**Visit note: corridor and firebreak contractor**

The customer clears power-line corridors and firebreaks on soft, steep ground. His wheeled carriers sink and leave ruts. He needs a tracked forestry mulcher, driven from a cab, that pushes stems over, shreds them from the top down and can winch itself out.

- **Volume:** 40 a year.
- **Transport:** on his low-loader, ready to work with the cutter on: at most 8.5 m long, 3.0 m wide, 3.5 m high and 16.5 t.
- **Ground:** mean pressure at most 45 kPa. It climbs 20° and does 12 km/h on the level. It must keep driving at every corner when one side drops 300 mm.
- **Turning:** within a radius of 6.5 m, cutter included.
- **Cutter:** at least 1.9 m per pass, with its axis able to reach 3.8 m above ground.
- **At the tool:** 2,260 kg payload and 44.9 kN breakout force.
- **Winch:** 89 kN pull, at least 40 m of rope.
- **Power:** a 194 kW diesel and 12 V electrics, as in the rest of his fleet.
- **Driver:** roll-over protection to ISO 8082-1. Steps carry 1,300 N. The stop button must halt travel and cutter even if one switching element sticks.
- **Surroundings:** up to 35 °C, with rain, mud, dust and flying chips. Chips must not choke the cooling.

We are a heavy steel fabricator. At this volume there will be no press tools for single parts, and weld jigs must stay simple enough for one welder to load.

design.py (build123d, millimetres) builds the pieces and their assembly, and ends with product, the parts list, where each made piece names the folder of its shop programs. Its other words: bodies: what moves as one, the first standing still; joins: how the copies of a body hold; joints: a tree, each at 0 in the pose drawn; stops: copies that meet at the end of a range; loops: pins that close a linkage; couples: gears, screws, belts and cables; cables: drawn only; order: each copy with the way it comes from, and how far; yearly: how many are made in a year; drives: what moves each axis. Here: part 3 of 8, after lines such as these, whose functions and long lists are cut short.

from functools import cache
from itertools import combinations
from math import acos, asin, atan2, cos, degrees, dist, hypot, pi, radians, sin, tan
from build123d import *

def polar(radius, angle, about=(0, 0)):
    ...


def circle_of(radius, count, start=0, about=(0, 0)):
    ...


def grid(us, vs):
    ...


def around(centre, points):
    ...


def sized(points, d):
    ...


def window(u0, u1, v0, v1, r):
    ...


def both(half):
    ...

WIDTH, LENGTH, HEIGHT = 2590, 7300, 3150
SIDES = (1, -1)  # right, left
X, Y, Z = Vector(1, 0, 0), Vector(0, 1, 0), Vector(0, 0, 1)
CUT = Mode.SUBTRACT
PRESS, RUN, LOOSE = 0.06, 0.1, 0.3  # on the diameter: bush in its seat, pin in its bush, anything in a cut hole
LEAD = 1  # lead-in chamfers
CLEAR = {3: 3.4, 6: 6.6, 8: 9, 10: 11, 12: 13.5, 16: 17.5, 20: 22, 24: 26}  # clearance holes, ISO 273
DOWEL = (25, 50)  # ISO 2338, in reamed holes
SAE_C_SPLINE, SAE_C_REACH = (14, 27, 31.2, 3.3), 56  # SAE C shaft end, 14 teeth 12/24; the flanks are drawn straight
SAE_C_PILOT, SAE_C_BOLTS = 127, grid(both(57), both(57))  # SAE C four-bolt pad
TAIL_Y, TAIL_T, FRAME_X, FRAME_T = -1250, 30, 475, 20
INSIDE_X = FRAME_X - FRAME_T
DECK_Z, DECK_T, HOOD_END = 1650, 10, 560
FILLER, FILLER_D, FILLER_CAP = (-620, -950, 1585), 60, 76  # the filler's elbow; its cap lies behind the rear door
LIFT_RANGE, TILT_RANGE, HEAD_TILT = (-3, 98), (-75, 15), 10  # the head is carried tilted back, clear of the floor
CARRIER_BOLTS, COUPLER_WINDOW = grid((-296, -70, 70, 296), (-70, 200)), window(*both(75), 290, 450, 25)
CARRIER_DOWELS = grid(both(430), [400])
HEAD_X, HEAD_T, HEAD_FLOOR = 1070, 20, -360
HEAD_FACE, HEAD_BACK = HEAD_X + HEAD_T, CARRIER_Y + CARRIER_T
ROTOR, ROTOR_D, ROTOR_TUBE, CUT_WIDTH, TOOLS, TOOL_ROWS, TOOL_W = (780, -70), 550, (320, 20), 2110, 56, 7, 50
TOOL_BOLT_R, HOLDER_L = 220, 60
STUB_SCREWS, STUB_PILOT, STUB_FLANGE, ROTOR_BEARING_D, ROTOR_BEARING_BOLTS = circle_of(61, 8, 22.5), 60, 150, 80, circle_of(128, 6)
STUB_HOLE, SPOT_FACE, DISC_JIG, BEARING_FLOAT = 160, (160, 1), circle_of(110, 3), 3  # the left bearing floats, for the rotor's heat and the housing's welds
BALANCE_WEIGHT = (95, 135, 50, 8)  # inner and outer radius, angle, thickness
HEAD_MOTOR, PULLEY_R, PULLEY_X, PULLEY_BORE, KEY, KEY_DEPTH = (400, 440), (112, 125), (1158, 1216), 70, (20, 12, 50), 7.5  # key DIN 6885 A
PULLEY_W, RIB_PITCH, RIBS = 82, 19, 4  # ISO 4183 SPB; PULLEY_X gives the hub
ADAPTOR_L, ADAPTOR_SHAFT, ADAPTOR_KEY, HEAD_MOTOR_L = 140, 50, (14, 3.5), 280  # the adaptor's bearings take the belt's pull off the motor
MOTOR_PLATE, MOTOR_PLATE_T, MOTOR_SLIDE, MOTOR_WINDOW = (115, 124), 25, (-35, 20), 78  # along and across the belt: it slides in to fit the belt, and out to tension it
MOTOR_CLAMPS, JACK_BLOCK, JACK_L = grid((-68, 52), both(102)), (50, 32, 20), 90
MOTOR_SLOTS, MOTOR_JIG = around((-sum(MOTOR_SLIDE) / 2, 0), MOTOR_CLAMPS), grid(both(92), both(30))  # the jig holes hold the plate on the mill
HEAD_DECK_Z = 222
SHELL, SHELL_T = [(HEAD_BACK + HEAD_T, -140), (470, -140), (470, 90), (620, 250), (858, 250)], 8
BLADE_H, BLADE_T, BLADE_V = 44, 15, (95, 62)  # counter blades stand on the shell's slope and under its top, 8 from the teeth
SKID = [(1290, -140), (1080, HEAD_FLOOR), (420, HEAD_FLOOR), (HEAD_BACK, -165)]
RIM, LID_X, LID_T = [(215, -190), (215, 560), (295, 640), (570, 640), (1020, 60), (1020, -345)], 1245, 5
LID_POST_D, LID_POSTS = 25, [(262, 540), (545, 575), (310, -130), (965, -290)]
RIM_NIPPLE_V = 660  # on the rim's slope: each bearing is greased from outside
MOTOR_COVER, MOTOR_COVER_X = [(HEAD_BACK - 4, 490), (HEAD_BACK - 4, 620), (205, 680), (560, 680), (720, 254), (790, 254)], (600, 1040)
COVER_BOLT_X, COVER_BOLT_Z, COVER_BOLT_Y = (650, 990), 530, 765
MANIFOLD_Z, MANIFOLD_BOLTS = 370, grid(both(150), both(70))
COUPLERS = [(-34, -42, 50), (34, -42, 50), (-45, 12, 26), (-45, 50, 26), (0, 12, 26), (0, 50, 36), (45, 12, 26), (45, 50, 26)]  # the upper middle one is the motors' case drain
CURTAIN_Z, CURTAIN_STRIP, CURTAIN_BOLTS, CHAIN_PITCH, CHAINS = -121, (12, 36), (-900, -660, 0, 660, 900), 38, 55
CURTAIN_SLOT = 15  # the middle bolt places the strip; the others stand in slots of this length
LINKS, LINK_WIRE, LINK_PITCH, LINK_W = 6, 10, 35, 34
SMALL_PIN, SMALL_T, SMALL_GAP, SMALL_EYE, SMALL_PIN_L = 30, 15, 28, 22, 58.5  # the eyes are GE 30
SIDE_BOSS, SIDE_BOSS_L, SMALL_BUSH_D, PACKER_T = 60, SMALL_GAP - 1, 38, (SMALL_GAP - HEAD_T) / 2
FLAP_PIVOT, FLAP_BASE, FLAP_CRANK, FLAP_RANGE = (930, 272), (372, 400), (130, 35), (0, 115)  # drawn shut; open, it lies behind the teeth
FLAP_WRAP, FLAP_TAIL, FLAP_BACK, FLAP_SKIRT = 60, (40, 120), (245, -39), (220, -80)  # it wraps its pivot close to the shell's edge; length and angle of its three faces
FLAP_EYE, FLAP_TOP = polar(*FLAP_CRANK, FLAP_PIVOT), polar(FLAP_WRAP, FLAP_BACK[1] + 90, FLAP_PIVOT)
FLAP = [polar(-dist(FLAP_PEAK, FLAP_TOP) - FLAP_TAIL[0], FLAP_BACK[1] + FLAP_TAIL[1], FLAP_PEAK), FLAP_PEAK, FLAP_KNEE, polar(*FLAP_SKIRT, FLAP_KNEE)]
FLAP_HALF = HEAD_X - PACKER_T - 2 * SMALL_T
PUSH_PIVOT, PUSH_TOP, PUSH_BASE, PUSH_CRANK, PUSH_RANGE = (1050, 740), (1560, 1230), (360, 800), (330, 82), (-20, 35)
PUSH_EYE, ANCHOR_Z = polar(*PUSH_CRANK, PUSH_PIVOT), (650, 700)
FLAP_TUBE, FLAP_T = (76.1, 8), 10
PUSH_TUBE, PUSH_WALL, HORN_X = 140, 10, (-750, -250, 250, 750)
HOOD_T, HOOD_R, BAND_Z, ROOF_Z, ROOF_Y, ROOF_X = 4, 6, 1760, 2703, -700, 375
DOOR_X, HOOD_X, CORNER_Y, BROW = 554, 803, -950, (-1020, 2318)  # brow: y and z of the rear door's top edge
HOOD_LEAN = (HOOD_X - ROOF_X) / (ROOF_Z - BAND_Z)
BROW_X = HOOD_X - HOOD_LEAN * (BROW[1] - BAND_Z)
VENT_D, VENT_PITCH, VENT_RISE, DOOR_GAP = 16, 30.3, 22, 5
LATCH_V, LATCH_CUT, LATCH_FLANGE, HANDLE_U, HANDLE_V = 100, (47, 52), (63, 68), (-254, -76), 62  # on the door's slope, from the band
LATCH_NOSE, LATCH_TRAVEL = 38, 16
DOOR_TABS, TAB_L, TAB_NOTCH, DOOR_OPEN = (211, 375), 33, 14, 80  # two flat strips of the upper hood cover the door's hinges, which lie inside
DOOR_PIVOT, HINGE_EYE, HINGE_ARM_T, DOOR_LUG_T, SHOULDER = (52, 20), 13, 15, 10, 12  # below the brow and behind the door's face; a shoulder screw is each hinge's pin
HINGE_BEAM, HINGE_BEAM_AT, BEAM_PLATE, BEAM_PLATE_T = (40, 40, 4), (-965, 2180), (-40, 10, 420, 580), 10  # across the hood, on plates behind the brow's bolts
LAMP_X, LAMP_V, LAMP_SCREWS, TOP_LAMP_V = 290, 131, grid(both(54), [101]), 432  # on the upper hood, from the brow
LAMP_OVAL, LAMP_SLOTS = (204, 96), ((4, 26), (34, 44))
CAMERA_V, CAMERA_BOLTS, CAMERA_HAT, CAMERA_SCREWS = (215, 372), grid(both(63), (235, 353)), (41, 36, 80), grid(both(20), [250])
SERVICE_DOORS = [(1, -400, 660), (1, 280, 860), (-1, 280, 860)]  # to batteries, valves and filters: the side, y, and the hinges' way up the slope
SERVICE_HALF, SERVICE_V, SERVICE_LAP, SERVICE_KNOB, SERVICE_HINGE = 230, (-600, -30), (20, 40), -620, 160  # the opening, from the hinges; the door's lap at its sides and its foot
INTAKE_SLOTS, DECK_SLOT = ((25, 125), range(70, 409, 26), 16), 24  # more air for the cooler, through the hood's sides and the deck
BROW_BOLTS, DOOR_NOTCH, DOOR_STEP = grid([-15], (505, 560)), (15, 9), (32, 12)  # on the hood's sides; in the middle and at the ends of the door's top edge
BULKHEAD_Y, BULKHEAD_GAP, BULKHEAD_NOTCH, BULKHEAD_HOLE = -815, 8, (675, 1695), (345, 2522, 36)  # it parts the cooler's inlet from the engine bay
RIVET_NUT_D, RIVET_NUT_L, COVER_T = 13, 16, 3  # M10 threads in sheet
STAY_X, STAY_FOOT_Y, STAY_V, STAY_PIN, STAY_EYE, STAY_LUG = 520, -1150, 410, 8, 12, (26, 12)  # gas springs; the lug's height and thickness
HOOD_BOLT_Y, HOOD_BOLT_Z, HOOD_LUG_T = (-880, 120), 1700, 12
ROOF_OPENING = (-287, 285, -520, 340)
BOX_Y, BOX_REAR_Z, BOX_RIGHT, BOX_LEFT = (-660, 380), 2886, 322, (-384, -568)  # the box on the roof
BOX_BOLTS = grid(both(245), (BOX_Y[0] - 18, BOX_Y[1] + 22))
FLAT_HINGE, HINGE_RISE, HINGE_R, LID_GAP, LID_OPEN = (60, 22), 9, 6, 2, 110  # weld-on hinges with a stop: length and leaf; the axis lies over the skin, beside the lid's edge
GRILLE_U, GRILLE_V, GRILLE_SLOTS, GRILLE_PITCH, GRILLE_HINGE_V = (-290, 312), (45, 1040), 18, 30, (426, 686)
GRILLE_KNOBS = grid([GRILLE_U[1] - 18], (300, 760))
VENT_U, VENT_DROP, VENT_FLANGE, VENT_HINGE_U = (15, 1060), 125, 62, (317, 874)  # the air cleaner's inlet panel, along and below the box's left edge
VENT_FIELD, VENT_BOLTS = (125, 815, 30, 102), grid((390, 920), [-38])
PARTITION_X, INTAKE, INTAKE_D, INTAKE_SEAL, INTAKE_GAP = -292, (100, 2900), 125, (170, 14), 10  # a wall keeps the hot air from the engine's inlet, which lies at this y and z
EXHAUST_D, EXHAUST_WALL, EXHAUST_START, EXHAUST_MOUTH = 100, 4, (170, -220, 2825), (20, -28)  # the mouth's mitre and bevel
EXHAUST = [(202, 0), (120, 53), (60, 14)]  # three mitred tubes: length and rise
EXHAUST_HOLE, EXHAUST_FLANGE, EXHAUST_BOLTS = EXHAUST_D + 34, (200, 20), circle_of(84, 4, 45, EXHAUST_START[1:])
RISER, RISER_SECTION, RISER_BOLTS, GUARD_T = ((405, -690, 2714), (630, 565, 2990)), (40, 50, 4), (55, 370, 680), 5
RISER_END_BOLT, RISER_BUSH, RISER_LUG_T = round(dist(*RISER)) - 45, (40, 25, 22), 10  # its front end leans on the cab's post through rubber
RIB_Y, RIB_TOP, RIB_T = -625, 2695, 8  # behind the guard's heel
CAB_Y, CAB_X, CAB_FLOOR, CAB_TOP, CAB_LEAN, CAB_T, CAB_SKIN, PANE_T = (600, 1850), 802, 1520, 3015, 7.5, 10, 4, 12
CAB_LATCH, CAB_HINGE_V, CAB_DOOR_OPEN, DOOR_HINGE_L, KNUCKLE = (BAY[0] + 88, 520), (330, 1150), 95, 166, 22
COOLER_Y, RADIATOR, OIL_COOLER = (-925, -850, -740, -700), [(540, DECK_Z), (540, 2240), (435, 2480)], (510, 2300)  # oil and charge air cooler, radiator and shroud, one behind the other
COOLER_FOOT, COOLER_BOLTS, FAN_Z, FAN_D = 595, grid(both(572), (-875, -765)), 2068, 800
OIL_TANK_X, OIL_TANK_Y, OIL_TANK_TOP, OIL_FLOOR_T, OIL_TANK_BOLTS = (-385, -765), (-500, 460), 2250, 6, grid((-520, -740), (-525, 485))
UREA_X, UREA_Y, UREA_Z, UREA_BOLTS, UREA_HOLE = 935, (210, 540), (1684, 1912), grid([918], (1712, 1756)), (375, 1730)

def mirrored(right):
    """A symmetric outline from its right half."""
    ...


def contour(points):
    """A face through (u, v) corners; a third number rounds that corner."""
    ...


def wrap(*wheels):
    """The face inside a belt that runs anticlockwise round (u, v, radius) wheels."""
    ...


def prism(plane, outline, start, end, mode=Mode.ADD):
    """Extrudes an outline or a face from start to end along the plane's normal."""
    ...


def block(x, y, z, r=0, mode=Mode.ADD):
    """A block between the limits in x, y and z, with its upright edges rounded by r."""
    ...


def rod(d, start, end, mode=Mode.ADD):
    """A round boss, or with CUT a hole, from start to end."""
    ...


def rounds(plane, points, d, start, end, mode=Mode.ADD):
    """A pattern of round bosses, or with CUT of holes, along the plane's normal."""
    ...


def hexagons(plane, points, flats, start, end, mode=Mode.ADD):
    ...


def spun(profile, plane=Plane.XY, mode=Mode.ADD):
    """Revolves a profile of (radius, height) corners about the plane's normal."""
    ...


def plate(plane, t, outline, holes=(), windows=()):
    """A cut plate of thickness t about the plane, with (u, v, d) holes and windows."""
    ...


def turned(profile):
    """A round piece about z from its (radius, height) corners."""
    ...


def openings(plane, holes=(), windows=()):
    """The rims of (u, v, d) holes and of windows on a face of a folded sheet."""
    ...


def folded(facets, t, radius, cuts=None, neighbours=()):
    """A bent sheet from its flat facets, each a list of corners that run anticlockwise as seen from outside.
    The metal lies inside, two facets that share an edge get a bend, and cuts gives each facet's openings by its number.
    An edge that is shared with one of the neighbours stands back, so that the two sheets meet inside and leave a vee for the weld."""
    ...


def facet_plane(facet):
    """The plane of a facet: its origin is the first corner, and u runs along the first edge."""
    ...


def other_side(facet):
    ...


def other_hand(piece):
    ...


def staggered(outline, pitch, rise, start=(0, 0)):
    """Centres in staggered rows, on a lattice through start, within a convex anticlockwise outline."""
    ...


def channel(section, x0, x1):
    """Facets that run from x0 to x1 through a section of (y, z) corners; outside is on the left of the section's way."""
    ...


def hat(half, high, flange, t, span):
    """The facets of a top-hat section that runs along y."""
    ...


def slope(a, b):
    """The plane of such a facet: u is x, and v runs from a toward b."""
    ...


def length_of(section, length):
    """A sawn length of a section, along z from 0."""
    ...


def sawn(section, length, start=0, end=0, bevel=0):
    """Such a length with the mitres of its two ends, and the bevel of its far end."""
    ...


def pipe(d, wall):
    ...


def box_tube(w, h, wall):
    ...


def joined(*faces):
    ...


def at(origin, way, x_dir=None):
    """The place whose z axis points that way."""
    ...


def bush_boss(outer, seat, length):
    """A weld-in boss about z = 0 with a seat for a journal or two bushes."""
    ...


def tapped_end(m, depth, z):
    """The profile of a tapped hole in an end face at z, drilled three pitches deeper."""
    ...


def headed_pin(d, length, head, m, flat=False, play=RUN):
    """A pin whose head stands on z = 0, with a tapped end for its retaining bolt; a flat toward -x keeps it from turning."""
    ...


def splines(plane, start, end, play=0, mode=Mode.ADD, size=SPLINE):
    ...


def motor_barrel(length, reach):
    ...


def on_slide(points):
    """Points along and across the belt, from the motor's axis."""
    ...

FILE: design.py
def make_head_side_plate():
    motor_way, (y, z) = on_slide(window(MOTOR_SLIDE[0] - MOTOR_WINDOW, MOTOR_SLIDE[1] + MOTOR_WINDOW, *both(MOTOR_WINDOW), 18)), PUSH_PIVOT
    outline = [(HEAD_BACK - 8, -168, 10), (417, HEAD_FLOOR + 2, 30), (1083, HEAD_FLOOR + 2, 30), (1300, -135, 30), (1300, 300, 60), (y + 60, z + 70, 65), (y - 60, z + 70, 65),
               (y - 220, ANCHOR_Z[1], 80), (HEAD_BACK - 8, ANCHOR_Z[1], 50)]
    return plate(Plane.YZ, HEAD_T, outline, [(*ROTOR, STUB_HOLE), *sized(around(ROTOR, ROTOR_BEARING_BOLTS), 16), *sized(on_slide(MOTOR_CLAMPS), 12),
                                             *sized([FLAP_PIVOT, PUSH_PIVOT], SIDE_BOSS + LOOSE)], [motor_way])


def make_side_boss():
    return bush_boss(SIDE_BOSS, SMALL_BUSH_D, SIDE_BOSS_L)


def make_small_bush():
    return bush_boss(SMALL_BUSH_D + PRESS, SMALL_PIN, SIDE_BOSS_L)


def make_motor_plate():
    with BuildSketch() as slots:
        with Locations(*MOTOR_SLOTS):
            SlotCenterToCenter(MOTOR_SLIDE[1] - MOTOR_SLIDE[0], CLEAR[12])
    return plate(Plane.XY.offset(MOTOR_PLATE_T / 2), MOTOR_PLATE_T, window(*both(MOTOR_PLATE[0]), *both(MOTOR_PLATE[1]), 25),
                 [(0, 0, SAE_C_PILOT + LOOSE), *sized(SAE_C_BOLTS, CLEAR[12]), *sized(MOTOR_JIG, 9)], [slots.sketch])


def make_jack_block():
    wide, high, t = JACK_BLOCK
    return plate(Plane.YZ, t, mirrored([(wide / 2, 0), (wide / 2, high, 8)]), [(0, MOTOR_PLATE_T / 2, 12)])


def make_head_deck():
    """Closes the back plate and the shell into a box, which takes the tilt cylinders' twist to the side plates."""
    (y0, z0), (y1, z1) = SHELL[2:4]
    return plate(Plane.XY, SHELL_T, window(*both(HEAD_X), HEAD_BACK + HEAD_T, y0 + (y1 - y0) * (HEAD_DECK_Z - z0) / (z1 - z0), 0))


def make_head_back_plate():
    return plate(Plane.XZ, HEAD_T, window(*both(HEAD_X), CURTAIN_Z - 29, 560, 0),
                 [*sized(CARRIER_BOLTS, 20), *sized(CARRIER_DOWELS, DOWEL[0]), *sized(grid([s * x for s in SIDES for x in COVER_BOLT_X], [COVER_BOLT_Z]), 8),
                  *sized(grid(CURTAIN_BOLTS, [CURTAIN_Z]) + around((0, MANIFOLD_Z), MANIFOLD_BOLTS), 10)], [COUPLER_WINDOW])


def make_head_manifold():
    """Shares the oil between both motors and the cylinders; its quick couplers reach back through the mounting face."""
    with BuildPart() as part:
        boxed_unit((250, 180, 85), (340, 180), MANIFOLD_BOLTS, 10, 8, 6)
        for u, v, d in COUPLERS:
            rod(d, (u, v, 0), (u, v, -70))
    return part.part


def make_head_shell():
    holes = sized(grid([s * x for s in SIDES for x in COVER_BOLT_X], [COVER_BOLT_Y - SHELL[3][0]]), 8)
    return folded(channel(SHELL, *both(HEAD_X)), SHELL_T, 20, {3: openings(slope(*SHELL[3:]), holes)})


def make_counter_blade():
    """Stands on the edge y = 0 and points its teeth at the rotor."""
    teeth = [corner for k in range(14) for corner in ((1050 - 150 * k, BLADE_H), (975 - 150 * k, BLADE_H - 20))]
    return plate(Plane.XY, BLADE_T, [(-1050, 0), (1050, 0), *teeth, (-1050, BLADE_H)])


def make_skid():
    return folded(channel(SKID, *both((LID_X + LID_T - HEAD_FACE) / 2)), 10, 35)


def make_drive_rim():
    return folded(channel(RIM, *both((LID_X - HEAD_FACE) / 2)), 5, 10, {3: openings(slope(*RIM[3:5]), [(0, RIM_NIPPLE_V, 8)])})


def make_drive_lid():
    return plate(Plane.YZ, LID_T, [*[(*p, 15) for p in RIM], (430, -345, 15)], sized(LID_POSTS, CLEAR[10]))


def make_lid_post():
    with BuildPart() as part:
        prism(Plane.XY, pipe(LID_POST_D, 0), 0, LID_X - HEAD_FACE)
        spun([(0, 0), *tapped_end(10, 20, 0)], Plane((0, 0, LID_X - HEAD_FACE), X, -Z), CUT)
    return part.part


def make_motor_cover():
    half = (MOTOR_COVER_X[1] - MOTOR_COVER_X[0]) / 2
    across = [x - sum(MOTOR_COVER_X) / 2 for x in COVER_BOLT_X]
    return folded(channel(MOTOR_COVER, *both(half)), 4, 8, {0: openings(slope(*MOTOR_COVER[:2]), sized(grid(across, [COVER_BOLT_Z - MOTOR_COVER[0][1]]), CLEAR[8])),
                                                            4: openings(slope(*MOTOR_COVER[4:]), sized(grid(across, [COVER_BOLT_Y - MOTOR_COVER[4][0]]), CLEAR[8]))})


def chain_link(length, width, wire):
    """A link in the xz plane, with its length along z."""
    with BuildPart() as part:
        with BuildSketch(Plane.XZ):
            SlotOverall(length, width, rotation=90)
            SlotOverall(length - 2 * wire, width - 2 * wire, rotation=90, mode=CUT)
        extrude(amount=wire / 2, both=True)
        chamfer(part.edges().filter_by(Plane.XZ), 0.3 * wire)  # the round wire has eight sides
    return part.part


def make_chain_curtain():
    # Round-link chains hang plumb from a bolt-on strip; they are drawn rigid
    link, (t, high) = chain_link(LINK_PITCH + 2 * LINK_WIRE - 1, LINK_W, LINK_WIRE), CURTAIN_STRIP
    with BuildPart() as chain:
        add([Pos(0, 0, -k * LINK_PITCH) * Rot(0, 0, 90 * k) * link for k in range(LINKS)])
    with BuildPart() as part:
        block(both(CHAINS * CHAIN_PITCH / 2), (-t, 0), both(high / 2))
        with BuildSketch(Plane.XZ):
            Circle(CLEAR[10] / 2)
            with Locations(*[(x, 0) for x in CURTAIN_BOLTS if x]):
                SlotOverall(CURTAIN_SLOT, CLEAR[10])
        extrude(amount=t, mode=CUT)
        add([Pos((k - (CHAINS - 1) / 2) * CHAIN_PITCH, -t / 2, -high / 2) * Rot(-HEAD_TILT, 0, 0) * Pos(0, -1, -19) * chain.part for k in range(CHAINS)])
    return part.part


def make_rotor_tube():
    return length_of(pipe(*ROTOR_TUBE), CUT_WIDTH)


def rotor_disc_blank():
    return plate(Plane.XY, HEAD_T, pipe(ROTOR_TUBE[0] - 2 * ROTOR_TUBE[1] - LOOSE, 0), [(0, 0, STUB_PILOT), *sized(STUB_SCREWS, 12), *sized(DISC_JIG, 9)])


def make_rotor_disc():
    """The stub's seat is faced, bored and tapped; both discs are then welded into the tube on one mandrel."""
    with BuildPart() as part:
        add(rotor_disc_blank())
        rod(SPOT_FACE[0], (0, 0, HEAD_T / 2 - SPOT_FACE[1]), (0, 0, HEAD_T / 2), CUT)
    return part.part


def make_balance_weight():
    """Two on each disc, drawn opposite: they are turned toward each other on the balancing machine until grade G 6.3 is met, and then welded."""
    inner, outer, angle, t = BALANCE_WEIGHT
    with BuildSketch() as sketch:
        add(pipe(2 * outer, outer - inner))
        add(contour([(0, 0), *[polar(2 * outer, 90 + a) for a in both(angle / 2)]]), mode=Mode.INTERSECT)
    return plate(Plane.XY.offset(t / 2), t, sketch.sketch)


def stub_blank():
    """Along z from the rotor's end: pilot, flange, bearing seat, and the pulley's seat."""
    seat, start, end = (x - CUT_WIDTH / 2 for x in (HEAD_FACE + 10, *PULLEY_X))
    pilot, flange, journal, nose = (STUB_PILOT - 0.05) / 2, STUB_FLANGE / 2, ROTOR_BEARING_D / 2, PULLEY_BORE / 2
    return turned([(0, -12), (pilot - LEAD, -12), (pilot, LEAD - 12), (pilot, 0), (flange, 0), (flange, HEAD_T - LEAD), (flange - LEAD, HEAD_T), (50, HEAD_T), (50, seat), (journal, seat),
                   (journal, start - LEAD), (journal - LEAD, start), (nose, start), (nose, end - 2), (nose - LEAD, end - 1), *[(r, -z) for r, z in tapped_end(20, 40, 1 - end)]])


def make_rotor_stub():
    with BuildPart() as part:
        add(stub_blank())
        rounds(Plane.XY, STUB_SCREWS, CLEAR[12], 0, HEAD_T, CUT)
        with BuildSketch(Plane.ZX.offset(PULLEY_BORE / 2 - KEY_DEPTH)):
            with Locations(((sum(PULLEY_X) - CUT_WIDTH) / 2, 0)):
                SlotOverall(KEY[2], KEY[0])
        extrude(amount=KEY[1], mode=CUT)
    return part.part


def make_pulley_key():
    with BuildPart() as part:
        with BuildSketch(Plane.ZX.offset(PULLEY_BORE / 2 - KEY_DEPTH)):
            SlotOverall(KEY[2], KEY[0])
        extrude(amount=KEY[1])
    return part.part


def make_tool_holder():
    """Stands on the rotor's tube along +z and cuts toward +y."""
    with BuildPart() as part:
        with BuildSketch(Plane.YZ):
            add(contour([(-105, 100), (42, 100), (42, 184, 6), (0, 184, 3), (0, 254, 4), (-HOLDER_L, 246, 8), (-HOLDER_L, 190, 10), (-105, 145, 10)]))
            Circle(ROTOR_TUBE[0] / 2, mode=CUT)
        extrude(amount=TOOL_W / 2, both=True)
        rod(CLEAR[16], (0, -HOLDER_L, TOOL_BOLT_R), (0, 0, TOOL_BOLT_R), CUT)
    return part.part


def make_tooth():
    tip = polar(ROTOR_D / 2, 79)
    with BuildPart() as part:
        prism(Plane.YZ, [(0, 188), (4, 184.5), (38, 184.5), (42, 245), tip, (20, 268), (0, 256)], *both(TOOL_W / 2))
        rod(16, (0, 0, TOOL_BOLT_R), (0, 28, TOOL_BOLT_R), CUT)
    return part.part


def make_rotor_bearing(play=0.1):
    """A flange housing with pilot, labyrinth and the outer race of a spherical roller bearing 22216."""
    pilot = (STUB_HOLE - LOOSE) / 2
    with BuildPart() as part:
        spun([(73, -8), (pilot - LEAD, -8), (pilot, LEAD - 8), (pilot, 0), (150, 0), (150, 20), (100, 24), (96, 64), (52, 64), (52, 55 + play), (62.05, 55 + play), (62.05, 20 - play), (52, 20 - play),
              (52, 7), (73, 7)])
        rounds(Plane.XY, ROTOR_BEARING_BOLTS, 34, 20, 30, CUT)
        rounds(Plane.XY, ROTOR_BEARING_BOLTS, CLEAR[16], 0, 20, CUT)
    return part.part


def make_rotor_bearing_ring():
    bore, end = ROTOR_BEARING_D / 2, PULLEY_X[0] - HEAD_FACE
    return turned([(bore, 10), (50, 10), (50, 20), (62, 20), (62, 55), (50, 55), (50, end), (bore, end)])


def pulley(radius, bore, key, slot):
    # The four SPB grooves and the belt's ribs are drawn as one flat band
    hub, width = PULLEY_X[1] - PULLEY_X[0], PULLEY_W
    with BuildPart() as part:
        spun([(0, 0), (radius + 6, 0), (radius + 6, 1.5), (radius, 2.5), (radius, width - 2.5), (radius + 6, width - 1.5), (radius + 6, width), (radius - 20, width), (radius - 24, hub - 22),
              (58, hub - 22), (54, hub), (0, hub)])
        rod(bore + 0.03, (0, 0, 0), (0, 0, hub), CUT)
        block(both(key / 2 + 0.02), (0, bore / 2 + slot), (0, hub), mode=CUT)
    return part.part


def make_rotor_pulley():
    return pulley(PULLEY_R[1], PULLEY_BORE, KEY[0], 4.9)


def make_motor_pulley():
    return pulley(PULLEY_R[0], ADAPTOR_SHAFT, ADAPTOR_KEY[0], 3.8)


def make_motor_adaptor():
    """Overhung-load adaptor with a SAE C pad at each end; its pilot at z = 0 reaches to the pulley."""
    half, nose, back, pilot = SAE_C_BOLTS[-1][0] + 18, PULLEY_X[0] - HEAD_FACE - 1, -ADAPTOR_L, SAE_C_PILOT / 2
    with BuildPart() as part:
        for z in (-22, back):
            block(both(half), both(half), (z, z + 22), 18)
        spun([(0, nose), (pilot - LEAD, nose), (pilot, nose - LEAD), (pilot, back), (0, back)])
        rod(SAE_C_PILOT + 6, (0, 0, back), (0, 0, 0))
        rod(SAE_C_PILOT + 0.05, (0, 0, back), (0, 0, back + 13), CUT)
        rod(60.1, (0, 0, back), (0, 0, nose), CUT)
        rod(90, (0, 0, -45.1), (0, 0, 30.1), CUT)
        rounds(Plane.XY, SAE_C_BOLTS, 12, back, 0, CUT)
    return part.part


def make_adaptor_shaft():
    """With its bearings' inner races and its key."""
    (start, end), back, r = (x - HEAD_FACE for x in PULLEY_X), 15 - ADAPTOR_L, ADAPTOR_SHAFT / 2
    with BuildPart() as part:
        spun([(0, back), (30, back), (30, -45), (44.5, -45), (44.5, 30), (30, 30), (30, start), (r, start), (r, end - 1 - LEAD), (r - LEAD, end - 1), (0, end - 1)])
        block(both(ADAPTOR_KEY[0] / 2), (0, r + ADAPTOR_KEY[1]), (start + 4, end - 4))
        splines(Plane.XY, back, SAE_C_REACH + 2 - ADAPTOR_L, 0.05, CUT, SAE_C_SPLINE)
        rod(20, (0, 0, end - 41), (0, 0, end), CUT)
    return part.part


def make_head_motor_shaft():
    with BuildPart() as part:
        motor_barrel(HEAD_MOTOR_L, 14)
        splines(Plane.XY, 14, SAE_C_REACH, size=SAE_C_SPLINE)
    return part.part


def make_rotor_belt():
    with BuildPart() as part:
        for grow, mode in ((11, Mode.ADD), (0, CUT)):
            prism(Plane.YZ, wrap((*HEAD_MOTOR, PULLEY_R[0] + grow), (*ROTOR, PULLEY_R[1] + grow)), *both(RIBS * RIB_PITCH / 2), mode)
    return part.part


def on_flap(along, above):
    """A point by its distances along and above the flap's back, from where that leaves the wrap."""
    return polar(above, FLAP_BACK[1] + 90, polar(along, FLAP_BACK[1], FLAP_TOP))


def make_flap_plate():
    return folded(channel(FLAP, *both(FLAP_HALF)), FLAP_T, FLAP_WRAP - FLAP_T)


def make_flap_tube():
    """Under the flap, it takes the cylinder's twist from the middle to the ends."""
    return length_of(pipe(*FLAP_TUBE), 2 * FLAP_HALF)


def make_flap_cheek():
    knee, lip = (*on_flap(FLAP_BACK[0] - 22, -FLAP_WRAP), FLAP_WRAP + 6), (*polar(-28, FLAP_SKIRT[1] + 45, FLAP[3]), 28)
    return plate(Plane.YZ, SMALL_T, joined(wrap((*FLAP_PIVOT, FLAP_WRAP + 8), knee), wrap(knee, lip)), [(*FLAP_PIVOT, SMALL_PIN)])

def make_flap_lug():
    along, above = polar(FLAP_CRANK[0], FLAP_CRANK[1] - FLAP_BACK[1])
    top = above - FLAP_WRAP + 38
    return plate(Plane.YZ, SMALL_T, [on_flap(0, 0), on_flap(190, 0), (*on_flap(along + 28, top), 34), (*on_flap(along - 42, top), 34)], [(*FLAP_EYE, SMALL_PIN)])


def make_flap_anchor():
    """Stands on the deck from the back plate to the shell, and passes under the manifold."""
    (y, z), foot, (rear, front) = FLAP_BASE, HEAD_DECK_Z + SHELL_T, (HEAD_BACK + HEAD_T, 590)
    return plate(Plane.YZ, SMALL_T, [(rear, foot), (front, foot), (front, foot + 22), (y + 62, z - 65, 20), (y + 36, z + 40, 32), (y - 40, z + 40, 34), (y - 42, foot + 42, 6), (rear, foot + 42)],
                 [(y, z, SMALL_PIN)])


def make_push_anchor():
    y, z = PUSH_BASE
    return plate(Plane.YZ, SMALL_T, [(y - 70, ANCHOR_Z[0]), (y + 90, ANCHOR_Z[0]), (y + 32, z + 42, 32), (y - 45, z + 42, 36)], [(y, z, SMALL_PIN)])


def make_anchor_packer():
    return plate(Plane.YZ, PACKER_T, window(PUSH_BASE[0] - 80, PUSH_BASE[0] + 100, *ANCHOR_Z, 5))


def tube_hole():
    y, z = PUSH_TOP
    half = (PUSH_TUBE + LOOSE) / 2
    return window(y - half, y + half, z - half, z + half, 2 * PUSH_WALL)


def make_push_leg():
    return plate(Plane.YZ, SMALL_T, wrap((*PUSH_PIVOT, 55), (*PUSH_TOP, 120), (*PUSH_EYE, 50)), sized([PUSH_PIVOT, PUSH_EYE], SMALL_PIN), [tube_hole()])


def make_push_tube():
    return length_of(box_tube(PUSH_TUBE, PUSH_TUBE, PUSH_WALL), 2 * HEAD_FACE + 60)


def tube_cap(w, h, wall):
    return plate(Plane.XY, 4, window(*both((w - LOOSE) / 2 - wall), *both((h - LOOSE) / 2 - wall), wall))


def make_push_tube_cap():
    return tube_cap(PUSH_TUBE, PUSH_TUBE, PUSH_WALL)


def make_push_horn():
    (y, z), half = PUSH_TOP, PUSH_TUBE / 2 + 25
    return plate(Plane.YZ, HEAD_T, [(y - half, z - half, 25), (y + half, z - half, 25), (y + 225, z + 55, 8), (y + half - 8, z + half, 30), (y - half, z + half, 25)], windows=[tube_hole()])


def make_small_pin():
    return headed_pin(SMALL_PIN, SMALL_PIN_L, (42, 5), 12)


# ======== Hood ========
def hood_facets():
    """The hood's skin: the right side's four facets, the two on top, and the front."""
    plan = [(DOOR_X, TAIL_Y), (HOOD_X, CORNER_Y), (HOOD_X, HOOD_END)]
    (a, b, c), (a1, b1, c1) = ([(*p, z) for p in plan] for z in (DECK_Z, BAND_Z))
    e, f, g = (BROW_X, *BROW), (ROOF_X, ROOF_Y, ROOF_Z), (ROOF_X, HOOD_END, ROOF_Z)
    left = lambda p: (-p[0], *p[1:])
    return {"corner band": [a, b, b1, a1], "corner": [a1, b1, e], "side band": [b, c, c1, b1], "side": [b1, c1, g, f, e], "brow": [left(e), e, f, left(f)],
            "roof": [left(f), f, g, left(g)], "front": [c, left(c), left(c1), left(g), g, c1]}


def panel(skin, names, cuts=None):
    """The named facets of a welded skin as one bent sheet."""
    others = [facet for name, facet in skin.items() if name not in names]
    return folded([skin[name] for name in names], HOOD_T, HOOD_R, cuts, others)


HOOD = hood_facets()
HOOD |= {f"left {name}": other_side(HOOD[name]) for name in ("corner band", "corner", "side band", "side")}
BROW_PLANE, DOOR_PLANE, SIDE_PLANE = slope(BROW, (ROOF_Y, ROOF_Z)), slope((TAIL_Y, BAND_Z), BROW), facet_plane(HOOD["side"])
DOOR_SPAN, HOOD_TILT = dist((TAIL_Y, BAND_Z), BROW), degrees(atan2(HOOD_LEAN, 1))
DOOR_AXIS = DOOR_PLANE.from_local_coords((0, DOOR_SPAN - DOOR_PIVOT[0], -DOOR_PIVOT[1]))


@cache
def make_right_corner_panel():
    band, upper = (facet_plane(HOOD[name]) for name in ("corner band", "corner"))
    width, tip = dist(*HOOD["corner band"][:2]), upper.to_local_coords(Vector(HOOD["corner"][2]))
    field = [(40, 34), (width - 45, 34), (tip.X - 6, tip.Y - 125)]
    return panel(HOOD, ["corner band", "corner"], {0: openings(band, sized(staggered(window(26, width - 26, 20, 88, 0), 24, 21, (28, 22)), 13)),
                                                   1: openings(upper, sized(staggered(field, 24, 24, (42, 34)), 13))})


def make_left_corner_panel():
    return other_hand(make_right_corner_panel())


def hood_side(side):
    """With the openings of that side's service doors, and built as the right side."""
    holes = [*sized(grid([y - CORNER_Y for y in HOOD_BOLT_Y], [HOOD_BOLT_Z - DECK_Z]), CLEAR[12]), *[(UREA_HOLE[0] - CORNER_Y, UREA_HOLE[1] - DECK_Z, 22)] * (side > 0)]
    doors, (across, levels, wide) = [(y - CORNER_Y, v) for s, y, v in SERVICE_DOORS if s == side], INTAKE_SLOTS
    windows = [*[window(u - SERVICE_HALF, u + SERVICE_HALF, v + SERVICE_V[0], v + SERVICE_V[1], 25) for u, v in doors], *[window(*across, v - wide / 2, v + wide / 2, 7) for v in levels]]
    return panel(HOOD, ["side band", "side"], {0: openings(facet_plane(HOOD["side band"]), holes),
                                               1: openings(SIDE_PLANE, [*sized(BROW_BOLTS, CLEAR[10]), *[(u, v + SERVICE_KNOB, RIVET_NUT_D) for u, v in doors]], windows)})


def make_right_hood_side():
    return hood_side(1)


def make_left_hood_side():
    return other_hand(hood_side(-1))


def make_service_door():
    """Hangs from its hinges' line, with louvres that let the cooler's air out of the bay."""
    slots = [window(u - 55, u + 55, v - 8, v + 8, 7) for u in (-130, 0, 130) for v in range(-560, -69, 35)]
    return plate(Plane.XY.offset(COVER_T / 2), COVER_T, window(*both(SERVICE_HALF + SERVICE_LAP[0]), SERVICE_V[0] - SERVICE_LAP[1], -LID_GAP, 20), [(0, SERVICE_KNOB, CLEAR[10])], slots)


def hood_inside(z):
    return HOOD_X - HOOD_T * hypot(1, HOOD_LEAN) - HOOD_LEAN * (z - BAND_Z)


def make_bulkhead():
    """Straddles the radiator, with a notch on the right for the winch's hoses and two holes for the lamps' leads."""
    top = BROW[1] + ((BULKHEAD_Y - BROW[0]) * BROW_PLANE.y_dir.Z - HOOD_T) / BROW_PLANE.y_dir.Y
    (side, _), (_, shoulder), (crown_x, crown) = around((BULKHEAD_GAP, BULKHEAD_GAP), RADIATOR)
    foot, wall, (x, z, d) = DECK_Z + 2, HOOD_X - HOOD_T, BULKHEAD_HOLE
    leg = lambda reach, high: [(crown_x, crown), (side, shoulder), (side, high), (reach, high), (reach, foot), (wall, foot), (wall, BAND_Z - 8), (hood_inside(BAND_Z + 8), BAND_Z + 8), (hood_inside(top), top)]
    outline = [*[(-u, v) for u, v in leg(COOLER_FOOT + BULKHEAD_GAP, DECK_Z + 16)], *leg(*BULKHEAD_NOTCH)[::-1]]
    return plate(Plane.XZ.offset(-COVER_T / 2), COVER_T, outline, sized(grid(both(x), [z]), d))


def on_hood_side(side, u, v):
    """A place on the outer face of either hood side: y up the slope, z outward."""
    x, y, z = SIDE_PLANE.from_local_coords((u, v, 0))
    return at((side * x, y, z), (side, 0, HOOD_LEAN), side * Y)


def make_upper_hood():
    bands = [RectangleRounded(*LAMP_OVAL, LAMP_OVAL[1] / 2 - 2) & contour(window(*both(LAMP_OVAL[0]), *sorted((s * low, s * high)), 0)) for low, high in LAMP_SLOTS for s in SIDES]
    slots = [Pos(s * LAMP_X, LAMP_V) * band for s in SIDES for band in bands]
    holes = [*sized([(s * LAMP_X + u, LAMP_V + v) for s in SIDES for u, v in LAMP_SCREWS], CLEAR[8]), *sized(CAMERA_BOLTS, RIVET_NUT_D), (0, TOP_LAMP_V, 16), (0, sum(CAMERA_V) / 2, 16)]
    tabs = mirrored([(DOOR_TABS[0], 0), (DOOR_TABS[0] + 3, -TAB_L), (DOOR_TABS[1] - 3, -TAB_L), (DOOR_TABS[1], 0)])
    first, *others = HOOD["brow"]
    skin = HOOD | {"brow": [first, *[tuple(BROW_PLANE.from_local_coords((*p, 0))) for p in tabs[4:] + tabs[:4]], *others]}
    return panel(skin, ["brow", "roof"], {0: openings(BROW_PLANE, holes, slots), 1: openings(Plane.XY.offset(ROOF_Z), sized(BOX_BOLTS, RIVET_NUT_D), [window(*ROOF_OPENING, 40)])})


def make_hood_front():
    return panel(HOOD, ["front"])


def make_rear_door():
    """The perforated door with its band."""
    half, top = DOOR_X - DOOR_GAP - 3, DOOR_PLANE.from_local_coords((0, DOOR_SPAN - DOOR_GAP, 0))
    section = [(TAIL_Y, DECK_Z + 3), (TAIL_Y, BAND_Z), (top.Y, top.Z)]
    field = mirrored([(445, 57), (472, 85), (472, DOOR_SPAN - 100), (440, DOOR_SPAN - 55)])
    taken = lambda u, v: abs(u) < LATCH_FLANGE[0] + 6 and v < LATCH_V + LATCH_FLANGE[1] + 6 or any(dist((u, v), (x, HANDLE_V)) < 24 for x in HANDLE_U)
    vents = [p for p in staggered(field, VENT_PITCH, VENT_RISE, (0, 58)) if not taken(*p)]
    band = staggered(window(*both(472), 14, 86, 0), VENT_PITCH, 23, (0, 15))
    lower, upper = channel(section, *both(half))
    inner, outer = DOOR_TABS[0] - 3, DOOR_TABS[1] + 3
    edge = mirrored([(half, DOOR_STEP[1]), (half - DOOR_STEP[0], DOOR_STEP[1]), (half - DOOR_STEP[0], 0), (outer, 0), (outer, TAB_NOTCH), (inner, TAB_NOTCH), (inner, 0), (DOOR_NOTCH[0], 0), DOOR_NOTCH])
    upper[2:] = [tuple(top + X * u - DOOR_PLANE.y_dir * drop) for u, drop in edge]
    return folded([lower, upper], HOOD_T, HOOD_R, {
        0: openings(slope(*section[:2]), sized(band, VENT_D)),
        1: openings(DOOR_PLANE, [*sized(vents, VENT_D), *sized(grid(HANDLE_U, [HANDLE_V]), RIVET_NUT_D)], [window(*both(LATCH_CUT[0]), LATCH_V - LATCH_CUT[1], LATCH_V + LATCH_CUT[1], 6)])})


BEAM_L = 2 * (hood_inside(HINGE_BEAM_AT[1]) - BEAM_PLATE_T * hypot(1, HOOD_LEAN))


def make_hinge_beam():
    return sawn(box_tube(*HINGE_BEAM), BEAM_L, HOOD_TILT, -HOOD_TILT)


def make_beam_plate():
    """About the line of the brow's bolts."""
    rear, front, low, high = BEAM_PLATE
    return plate(Plane.XY, BEAM_PLATE_T, window(*both((front - rear) / 2), low, high, 8), [(0, v, 10) for u, v in BROW_BOLTS])


def make_hinge_arm():
    """Stands on the beam and reaches back to the door's pivot."""
    y, top, eye = HINGE_BEAM_AT[0], HINGE_BEAM_AT[1] + HINGE_BEAM[1] / 2, (DOOR_AXIS.Y, DOOR_AXIS.Z)
    outline = wrap((*eye, HINGE_EYE), (y, top - 4, 15)) & contour(window(y - 100, y + 100, top, top + 100, 0))
    return plate(Plane.YZ, HINGE_ARM_T, outline, [(*eye, 10)])


def make_door_lug():
    """About the pivot: y runs up the door, and its inner face lies toward +z."""
    face = DOOR_PIVOT[1] - HOOD_T
    outline = wrap((0, 0, HINGE_EYE), (20, face, 10), (0, face, HINGE_EYE)) & contour(window(-50, 50, -50, face, 0))
    return plate(Plane.YZ, DOOR_LUG_T, outline, [(0, 0, SHOULDER + LOOSE)])


def hinge_half(moving):
    """One half of a weld-on hinge along z. Its leaf lies under the knuckle, on a face that looks along +x."""
    r, third = KNUCKLE / 2, DOOR_HINGE_L / 6
    spans = [(-third + 0.1, third - 0.1)] if moving else [(-3 * third, -third), (third, 3 * third)]
    way = 1 if moving else -1
    with BuildPart() as part:
        for start, end in spans:
            rod(KNUCKLE, (0, 0, start), (0, 0, end))
            prism(Plane.XY, [(-r - 1, way * 8), (-r - 1, way * 30), (-r + 4, way * 30), (0, way * 8), (0, 0)], start, end)
        rod(10.1 if moving else 10, (0, 0, -third), (0, 0, third), CUT if moving else Mode.ADD)
    return part.part


def make_rivet_nut():
    # Flush with the sheet at z = 0; the bulge that setting raises behind the sheet is left out
    return turned([(RIVET_NUT_D / 2, 0), (RIVET_NUT_D / 2, -RIVET_NUT_L), (5, -RIVET_NUT_L), (5, -5), (5.3, -5), (5.3, 0)])


def stay_half(profile):
    """One half of a gas spring along z, with its eye about the origin."""
    with BuildPart() as part:
        rod(18, (-STAY_EYE / 2 + 0.2, 0, 0), (STAY_EYE / 2 - 0.2, 0, 0))
        spun(profile)
        rod(STAY_PIN + 0.05, (-STAY_EYE, 0, 0), (STAY_EYE, 0, 0), CUT)
    return part.part


def make_stay_barrel():
    return stay_half([(0, 0), (4, 0), (4, 20), (9, 24), (9, 420), (4.05, 420), (4.05, 40), (0, 40)])


def make_stay_rod():
    return stay_half([(0, 0), (4, 0), (4, -320), (0, -320)])


def make_stay_lug():
    """Stands on z = 0, with the thread for a gas spring's eye."""
    high, t = STAY_LUG
    return plate(Plane.YZ, t, mirrored([(20, 0), (11, high + 12, 10)]), [(0, high, 6)])


def shoulder_screw(d, length, m, reach, head):
    """ISO 7379, from the foot of its shoulder."""
    top = length + head[1]
    with BuildPart() as part:
        spun([(0, -reach), (m / 2, -reach), (m / 2, 0), (d / 2, 0), (d / 2, length), (head[0] / 2, length), (head[0] / 2, top), (0, top)])
        hexagons(Plane.XY, [(0, 0)], d / 2, length + 2, top, CUT)
    return part.part


def make_latch_body():
    """A paddle latch's dish; the door's face is z = 0."""
    with BuildPart() as part:
        block(both(LATCH_FLANGE[0]), both(LATCH_FLANGE[1]), (0, 2), 8)
        block(both(LATCH_CUT[0] - 0.1), both(LATCH_CUT[1] - 0.1), (-6, 0), 6)
        block(both(LATCH_CUT[0] - 0.1), (-24, LATCH_CUT[1] - 0.1), (-39, 0), 6)
        block(both(41.1), (-14, 32 + LATCH_TRAVEL), (-22, 2), mode=CUT)
        block(both(10.1), (-24, LATCH_TRAVEL), (-36.6, -22), mode=CUT)
        rod(20, (0, -40, 2), (0, -40, 5))
        block(both(5), (-41, -39), (0, 5), mode=CUT)
    return part.part


def make_latch_paddle():
    # The paddle and the bolt that it draws back are one slide
    tip, face, back = -LATCH_NOSE - 12, -22.1, -36.5  # a ramp of 45 degrees over the bolt's whole reach lets the door be pushed shut
    with BuildPart() as part:
        block(both(41), (-14, 32), (-6, 0), 3)
        block(both(10), (-14, -4), (back, -6))
        prism(Plane.YZ, [(-4, face), (tip, face), (tip + face - back, back), (-4, back)], *both(10))
    return part.part


def make_door_striker():
    """Stands on the deck behind the door; its nose lies in front of the latch's bolt."""
    on = lambda v, depth: tuple(DOOR_PLANE.from_local_coords((0, LATCH_V - LATCH_NOSE - v, -depth)))[1:]
    return plate(Plane.YZ, 10, [(TAIL_Y + 25, DECK_Z), (TAIL_Y + 100, DECK_Z), on(22, 44), on(22, 21.8), on(0, 21.8), on(0, 14), on(4, 10), on(18, 10), on(22, HOOD_T), on(34, HOOD_T)])


def make_door_handle():
    half = (HANDLE_U[1] - HANDLE_U[0]) / 2
    with BuildPart() as part:
        prism(Plane.XZ, [(-half - 12, 0), (18 - half, 0), (32 - half, 26, 8), (half - 32, 26, 8), (half - 18, 0), (half + 12, 0), (half + 12, 8), (half - 14, 8), (half - 24, 42, 12), (24 - half, 42, 12),
                         (14 - half, 8), (-half - 12, 8)], *both(13))
        rounds(Plane.XZ, grid((-39, -13, 13, 39), [18]), 24, *both(13), CUT)
        rounds(Plane.XY, grid(both(half), [0]), CLEAR[10], 0, 8, CUT)
    return part.part


def make_work_lamp():
    """Eight LEDs on a bracket that lies against the inside of the hood at z = 0."""
    with BuildPart() as part:
        block(both(82), both(36), (-62, -10), 8)
        block(both(66), (30, 114), (-12, 0), 4)
        for x, y in grid((-60, -20, 20, 60), both(15)):
            block((x - 17, x + 17), (y - 11, y + 11), (-10, -1), 4)
        rounds(Plane.XY, LAMP_SCREWS, 8, -12, 0, CUT)
    return part.part


def make_top_lamp():
    with BuildPart() as part:
        block(both(59), both(15), (0, 12), 14)
        fillet(part.faces().sort_by(Axis.Z)[-1].edges(), 5)
        rod(14, (0, 0, -16), (0, 0, 0))
    return part.part


def make_camera_guard():
    holes = sized(CAMERA_BOLTS, CLEAR[10])
    return folded(hat(*CAMERA_HAT, 3, CAMERA_V), 3, 4, {0: openings(Plane.XY.offset(3), holes[:2]), 4: openings(Plane.XY.offset(3), holes[2:]),
                                                        2: openings(Plane.XY.offset(CAMERA_HAT[1]), sized(CAMERA_SCREWS, CLEAR[3]), [window(*both(17), 300, 350, 4)])})


def make_camera():
    top = CAMERA_HAT[1] - 3
    with BuildPart() as part:
        block(both(30), (235, 355), (4, top), 6)
        rod(26, (0, 325, top - 4), (0, 325, top), CUT)
        rounds(Plane.XY, CAMERA_SCREWS, 3, top - 8, top, CUT)
    return part.part


def make_hood_lug():
    return plate(Plane.YZ, HOOD_LUG_T, [(-45, DECK_Z), (45, DECK_Z), (30, HOOD_BOLT_Z + 28, 15), (-30, HOOD_BOLT_Z + 28, 15)], [(0, HOOD_BOLT_Z, 12)])


def box_facets():
    (rear, front), foot = BOX_Y, ROOF_Z + HOOD_T
    plan = [(BOX_LEFT[0], rear), (BOX_RIGHT, rear), (BOX_RIGHT, front), (BOX_LEFT[1], front)]
    low, high = [(*p, foot) for p in plan], [(*p, BOX_REAR_Z if p[1] == rear else HEIGHT) for p in plan]
    return {"top": high, **{name: [low[k], low[(k + 1) % 4], high[(k + 1) % 4], high[k]] for k, name in enumerate(("rear", "right", "front", "left"))}}


TOP_BOX = box_facets()
BOX_SLOPE = slope((BOX_Y[0], BOX_REAR_Z), (BOX_Y[1], HEIGHT))
BOX_EDGE = [Vector(TOP_BOX["top"][k]) for k in (0, 3)]
VENT_PLANE = Plane(BOX_EDGE[0], BOX_EDGE[1] - BOX_EDGE[0], facet_plane(TOP_BOX["left"]).z_dir)  # u runs along the box's left edge, and v down its wall
VENT_TOP = Plane(BOX_EDGE[0], VENT_PLANE.x_dir, BOX_SLOPE.z_dir)


def make_top_box():
    keyhole = joined(Pos(-48, 2811) * Circle(18), Pos(-48, 2838) * SlotOverall(62, 14, rotation=90))
    return panel(TOP_BOX, ["rear", "top"], {0: openings(Plane.XZ.offset(-BOX_Y[0]), windows=[keyhole]),
                                            1: openings(BOX_SLOPE, sized(GRILLE_KNOBS, RIVET_NUT_D), [window(GRILLE_U[0] + 32, GRILLE_U[1] - 34, GRILLE_V[0] + 40, GRILLE_V[1] - 40, 20)])
                                            + openings(VENT_TOP, sized(VENT_BOLTS, RIVET_NUT_D))})


def make_top_box_right():
    return panel(TOP_BOX, ["right"], {0: openings(Plane.YZ.offset(BOX_RIGHT), [(*EXHAUST_START[1:], EXHAUST_HOLE), *sized(EXHAUST_BOLTS, RIVET_NUT_D)])})


def make_exhaust_flange():
    (d, t), (y, z) = EXHAUST_FLANGE, EXHAUST_START[1:]
    return plate(Plane.YZ.offset(t / 2), t, pipe(d, 0), [(0, 0, EXHAUST_HOLE), *sized(around((-y, -z), EXHAUST_BOLTS), CLEAR[10])])


def make_hinge_base():
    """The leaf that lies on the skin at z = 0, with the pin along y."""
    (length, wide), third = FLAT_HINGE, FLAT_HINGE[0] / 6
    with BuildPart() as part:
        block((-wide, -3), both(length / 2), (0, COVER_T))
        for s in SIDES:
            rod(2 * HINGE_R, (0, s * (third + RUN), HINGE_RISE), (0, s * length / 2, HINGE_RISE))
            block((-HINGE_R, 0), (s * (third + RUN), s * length / 2), (0, HINGE_RISE))
        rod(HINGE_R, (0, -length / 2, HINGE_RISE), (0, length / 2, HINGE_RISE))
    return part.part


def make_hinge_flap():
    """The leaf that lies on the lid; the nose of its knuckle meets the other leaf when the lid is open."""
    (length, wide), third, nose = FLAT_HINGE, FLAT_HINGE[0] / 6, 11
    stop = 180 + degrees(asin((HINGE_RISE - COVER_T) / nose)) - LID_OPEN
    with BuildPart() as part:
        block((HINGE_R + 1, wide), both(length / 2), (COVER_T, 2 * COVER_T))
        block((0, wide), both(third), (COVER_T, 2 * COVER_T))
        rod(2 * HINGE_R, (0, -third, HINGE_RISE), (0, third, HINGE_RISE))
        prism(Plane.XZ, [polar(r, stop - back, (0, HINGE_RISE)) for r, back in ((4, 0), (nose, 0), (nose - 1, 25), (5, 70))], *both(third))
        rod(HINGE_R + RUN, (0, -third, HINGE_RISE), (0, third, HINGE_RISE), CUT)
    return part.part


def make_star_knob():
    with BuildPart() as part:
        spun([(0, -20), (5, -20), (5, 0), (10, 0), (10, 10), (20, 14), (20, 24, 4), (0, 24)])
        rounds(Plane.XY, circle_of(23, 6), 12, 8, 24, CUT)
    return part.part


def make_top_box_left():
    start, end, top, foot = VENT_FIELD
    return panel(TOP_BOX, ["left"], {0: openings(VENT_PLANE, windows=[window(start - 12, end + 12, top - 8, foot + 8, 10)])})


def make_vent_panel():
    """Lies over the left wall's opening and reaches round onto the top, where it is bolted."""
    corner = (VENT_PLANE.z_dir + VENT_TOP.z_dir) * COVER_T / (1 + VENT_PLANE.z_dir.dot(VENT_TOP.z_dir))
    wall, top = (plane.offset(COVER_T) for plane in (VENT_PLANE, VENT_TOP))
    fold = [tuple(VENT_PLANE.from_local_coords((u, 0, 0)) + corner) for u in VENT_U]
    foot, lip = ([tuple(plane.from_local_coords((u, v, 0))) for u in VENT_U] for plane, v in ((wall, VENT_DROP - LID_GAP), (top, -VENT_FLANGE)))
    vents = staggered(window(*VENT_FIELD, 0), 30, 18, VENT_FIELD[::2])
    return folded([[*fold, *foot[::-1]], [*lip, *fold[::-1]]], COVER_T, HOOD_T, {0: openings(wall, sized(vents, 15)), 1: openings(top, sized(VENT_BOLTS, CLEAR[10]))})


def make_partition():
    """Closes off the box's left end, so that the engine draws only outside air through the vent panel."""
    rear, front, foot = BOX_Y[0] + HOOD_T, BOX_Y[1] - HOOD_T, ROOF_Z + HOOD_T
    top = lambda y: BOX_REAR_Z + ((y - BOX_Y[0]) * BOX_SLOPE.y_dir.Z - HOOD_T) / BOX_SLOPE.y_dir.Y
    return plate(Plane.YZ.offset(-HOOD_T / 2), HOOD_T, [(rear, foot), (front, foot), (front, top(front)), (rear, top(rear), 8)], [(*INTAKE, INTAKE_D - 10)])


def make_intake_seal():
    return turned(window(INTAKE_D / 2, INTAKE_SEAL[0] / 2, 0, INTAKE_SEAL[1], 0))


def make_top_box_front():
    return panel(TOP_BOX, ["front"])


def make_top_box_floor():
    (rear, front), flange = BOX_Y, 36
    outline = [(BOX_LEFT[0] + 8, rear - flange, 8), (BOX_RIGHT + 8, rear - flange, 8), (BOX_RIGHT + 8, front + flange + 6, 8), (BOX_LEFT[1] - 8, front + flange + 6, 8), (BOX_LEFT[0], rear)]
    return plate(Plane.XY, HOOD_T, outline, sized(BOX_BOLTS, CLEAR[10]), [window(*ROOF_OPENING, 40)])


def make_grille():
    middle, third = sum(GRILLE_U) / 2 - 2, (GRILLE_V[1] - GRILLE_V[0] - 200) / 3
    slots = [window(u - 9, u + 9, v, v + third - 15, 8) for u in (middle + (k - (GRILLE_SLOTS - 1) / 2) * GRILLE_PITCH for k in range(GRILLE_SLOTS))
             for v in (GRILLE_V[0] + 100 + k * third for k in range(3))]
    return plate(Plane.XY, COVER_T, window(*GRILLE_U, *GRILLE_V, 10), sized(GRILLE_KNOBS, CLEAR[10]), slots)


def bent_bar(points, radius, d, wall=0):
    with BuildPart() as part:
        with BuildLine() as path:
            FilletPolyline(*points, radius=radius)
        with BuildSketch(Plane(points[0], z_dir=Vector(points[1]) - Vector(points[0]))):
            add(pipe(d, wall))
        sweep(path=path.line)
    return part.part


def exhaust_cuts(k):
    """The length of the outlet's k-th tube, the mitres of its ends, and the bevel of its mouth."""
    bends = [0, *[(b[1] - a[1]) / 2 for a, b in zip(EXHAUST, EXHAUST[1:])]]
    return EXHAUST[k][0], bends[k], *((-bends[k + 1], 0) if k < len(EXHAUST) - 1 else EXHAUST_MOUTH)


def exhaust_tube(k):
    return sawn(pipe(EXHAUST_D, EXHAUST_WALL), *exhaust_cuts(k))


def exhaust_place(k):
    """z along the k-th tube, x upward."""
    start = sum((Rot(0, -rise, 0).x_axis.direction * length for length, rise in EXHAUST[:k]), Vector(EXHAUST_START))
    return Pos(start) * Rot(0, -EXHAUST[k][1], 0) * at((0, 0, 0), X, Z)


def riser_place(side):
    """z along the riser, x square to it and level, pointing outward."""
    start, end = (Vector(side * x, y, z) for x, y, z in RISER)
    return at(start, end - start, side * (end - start).cross(Z))


def make_limb_riser():
    with BuildPart() as part:
        prism(Plane.XY, box_tube(*RISER_SECTION), 0, dist(*RISER))
        rounds(Plane.YZ, grid([0], RISER_BOLTS), RIVET_NUT_D, 0, RISER_SECTION[0], CUT)
        rounds(Plane.YZ, [(0, RISER_END_BOLT)], RIVET_NUT_D, -RISER_SECTION[0], 0, CUT)
    return part.part


def make_riser_cap():
    return tube_cap(*RISER_SECTION)


def guard_plane(side):
    """Upright, on the riser's outer face: u runs forward from the riser's start, v up."""
    riser = riser_place(side)
    outward = riser.x_axis.direction
    return Plane(riser.position + outward * RISER_SECTION[0] / 2, side * Z.cross(outward), side * outward)


def make_side_guard():
    """Hangs from a riser and stands on the hood's side with its heel and one leg."""
    face, rise = guard_plane(1), asin((RISER[1][2] - RISER[0][2]) / dist(*RISER))
    hood = lambda u: ROOF_Z - (face.from_local_coords((u, 0, 0)).X - ROOF_X) / HOOD_LEAN - RISER[0][2]
    top, sill, end = lambda u: u * tan(rise) + 22, -135, 700
    outline = [(20, hood(20)), (110, hood(110)), (130, sill, 10), (end - 80, sill, 15), (end - 80, hood(end - 80)), (end, hood(end)), (end, top(end), 12), (20, top(20), 12)]
    slots = [window(u - 22, u + 22, sill + 28, top(u) - 75, 16) for u in range(190, 651, 90)]
    return plate(Plane.XY, GUARD_T, outline, sized([polar(s, degrees(rise)) for s in RISER_BOLTS], CLEAR[10]), slots)


def make_guard_rib():
    """Between the hood's side and the back of the guard's heel."""
    face = guard_plane(1)
    x = face.origin.X + (RIB_Y - RIB_T / 2 - face.origin.Y) * face.x_dir.X / face.x_dir.Y
    return plate(Plane.XZ, RIB_T, [(x, ROOF_Z - (x - ROOF_X) / HOOD_LEAN), (x, RIB_TOP), (ROOF_X + (ROOF_Z - RIB_TOP) * HOOD_LEAN, RIB_TOP)])


def make_riser_lug():
    """Parallel to the guard; it butts on the back of the cab's rear post."""
    face, inset = guard_plane(1), RISER_SECTION[0] + RISER_BUSH[1] + RISER_LUG_T
    (u, v, _), post = face.to_local_coords((riser_place(1) * Pos(0, 0, RISER_END_BOLT)).position), (CAB_Y[0] - face.origin.Y + inset * face.z_dir.Y) / face.x_dir.Y
    return plate(Plane.XY, RISER_LUG_T, [(post, v - 55), (post, v + 30), (u - 30, v + 30, 25), (u - 30, v - 30, 25)], [(u, v, RISER_BUSH[2])])


def make_riser_bush():
    d, high, collar = RISER_BUSH
    return turned([(5.25, 0), (d / 2, 0), (d / 2, high), (collar / 2, high), (collar / 2, high + RISER_LUG_T), (5.25, high + RISER_LUG_T)])


# ======== Deck, corner boxes and winch ========
def sill(side):
    outline = [(INSIDE_X, TAIL_Y), (DOOR_X, TAIL_Y), (HOOD_X, CORNER_Y), (HOOD_X, HOOD_END), (INSIDE_X, HOOD_END)]
    holes = [*sized(ON_DECK + OIL_TANK_BOLTS, 10), (*FILLER[:2], FILLER_CAP + 4)]
    return plate(Plane.XY, DECK_T, [(side * x, y) for x, y in outline], [hole for hole in holes if side * hole[0] > INSIDE_X])


def make_right_sill():
    return sill(1)


def make_left_sill():
    return sill(-1)
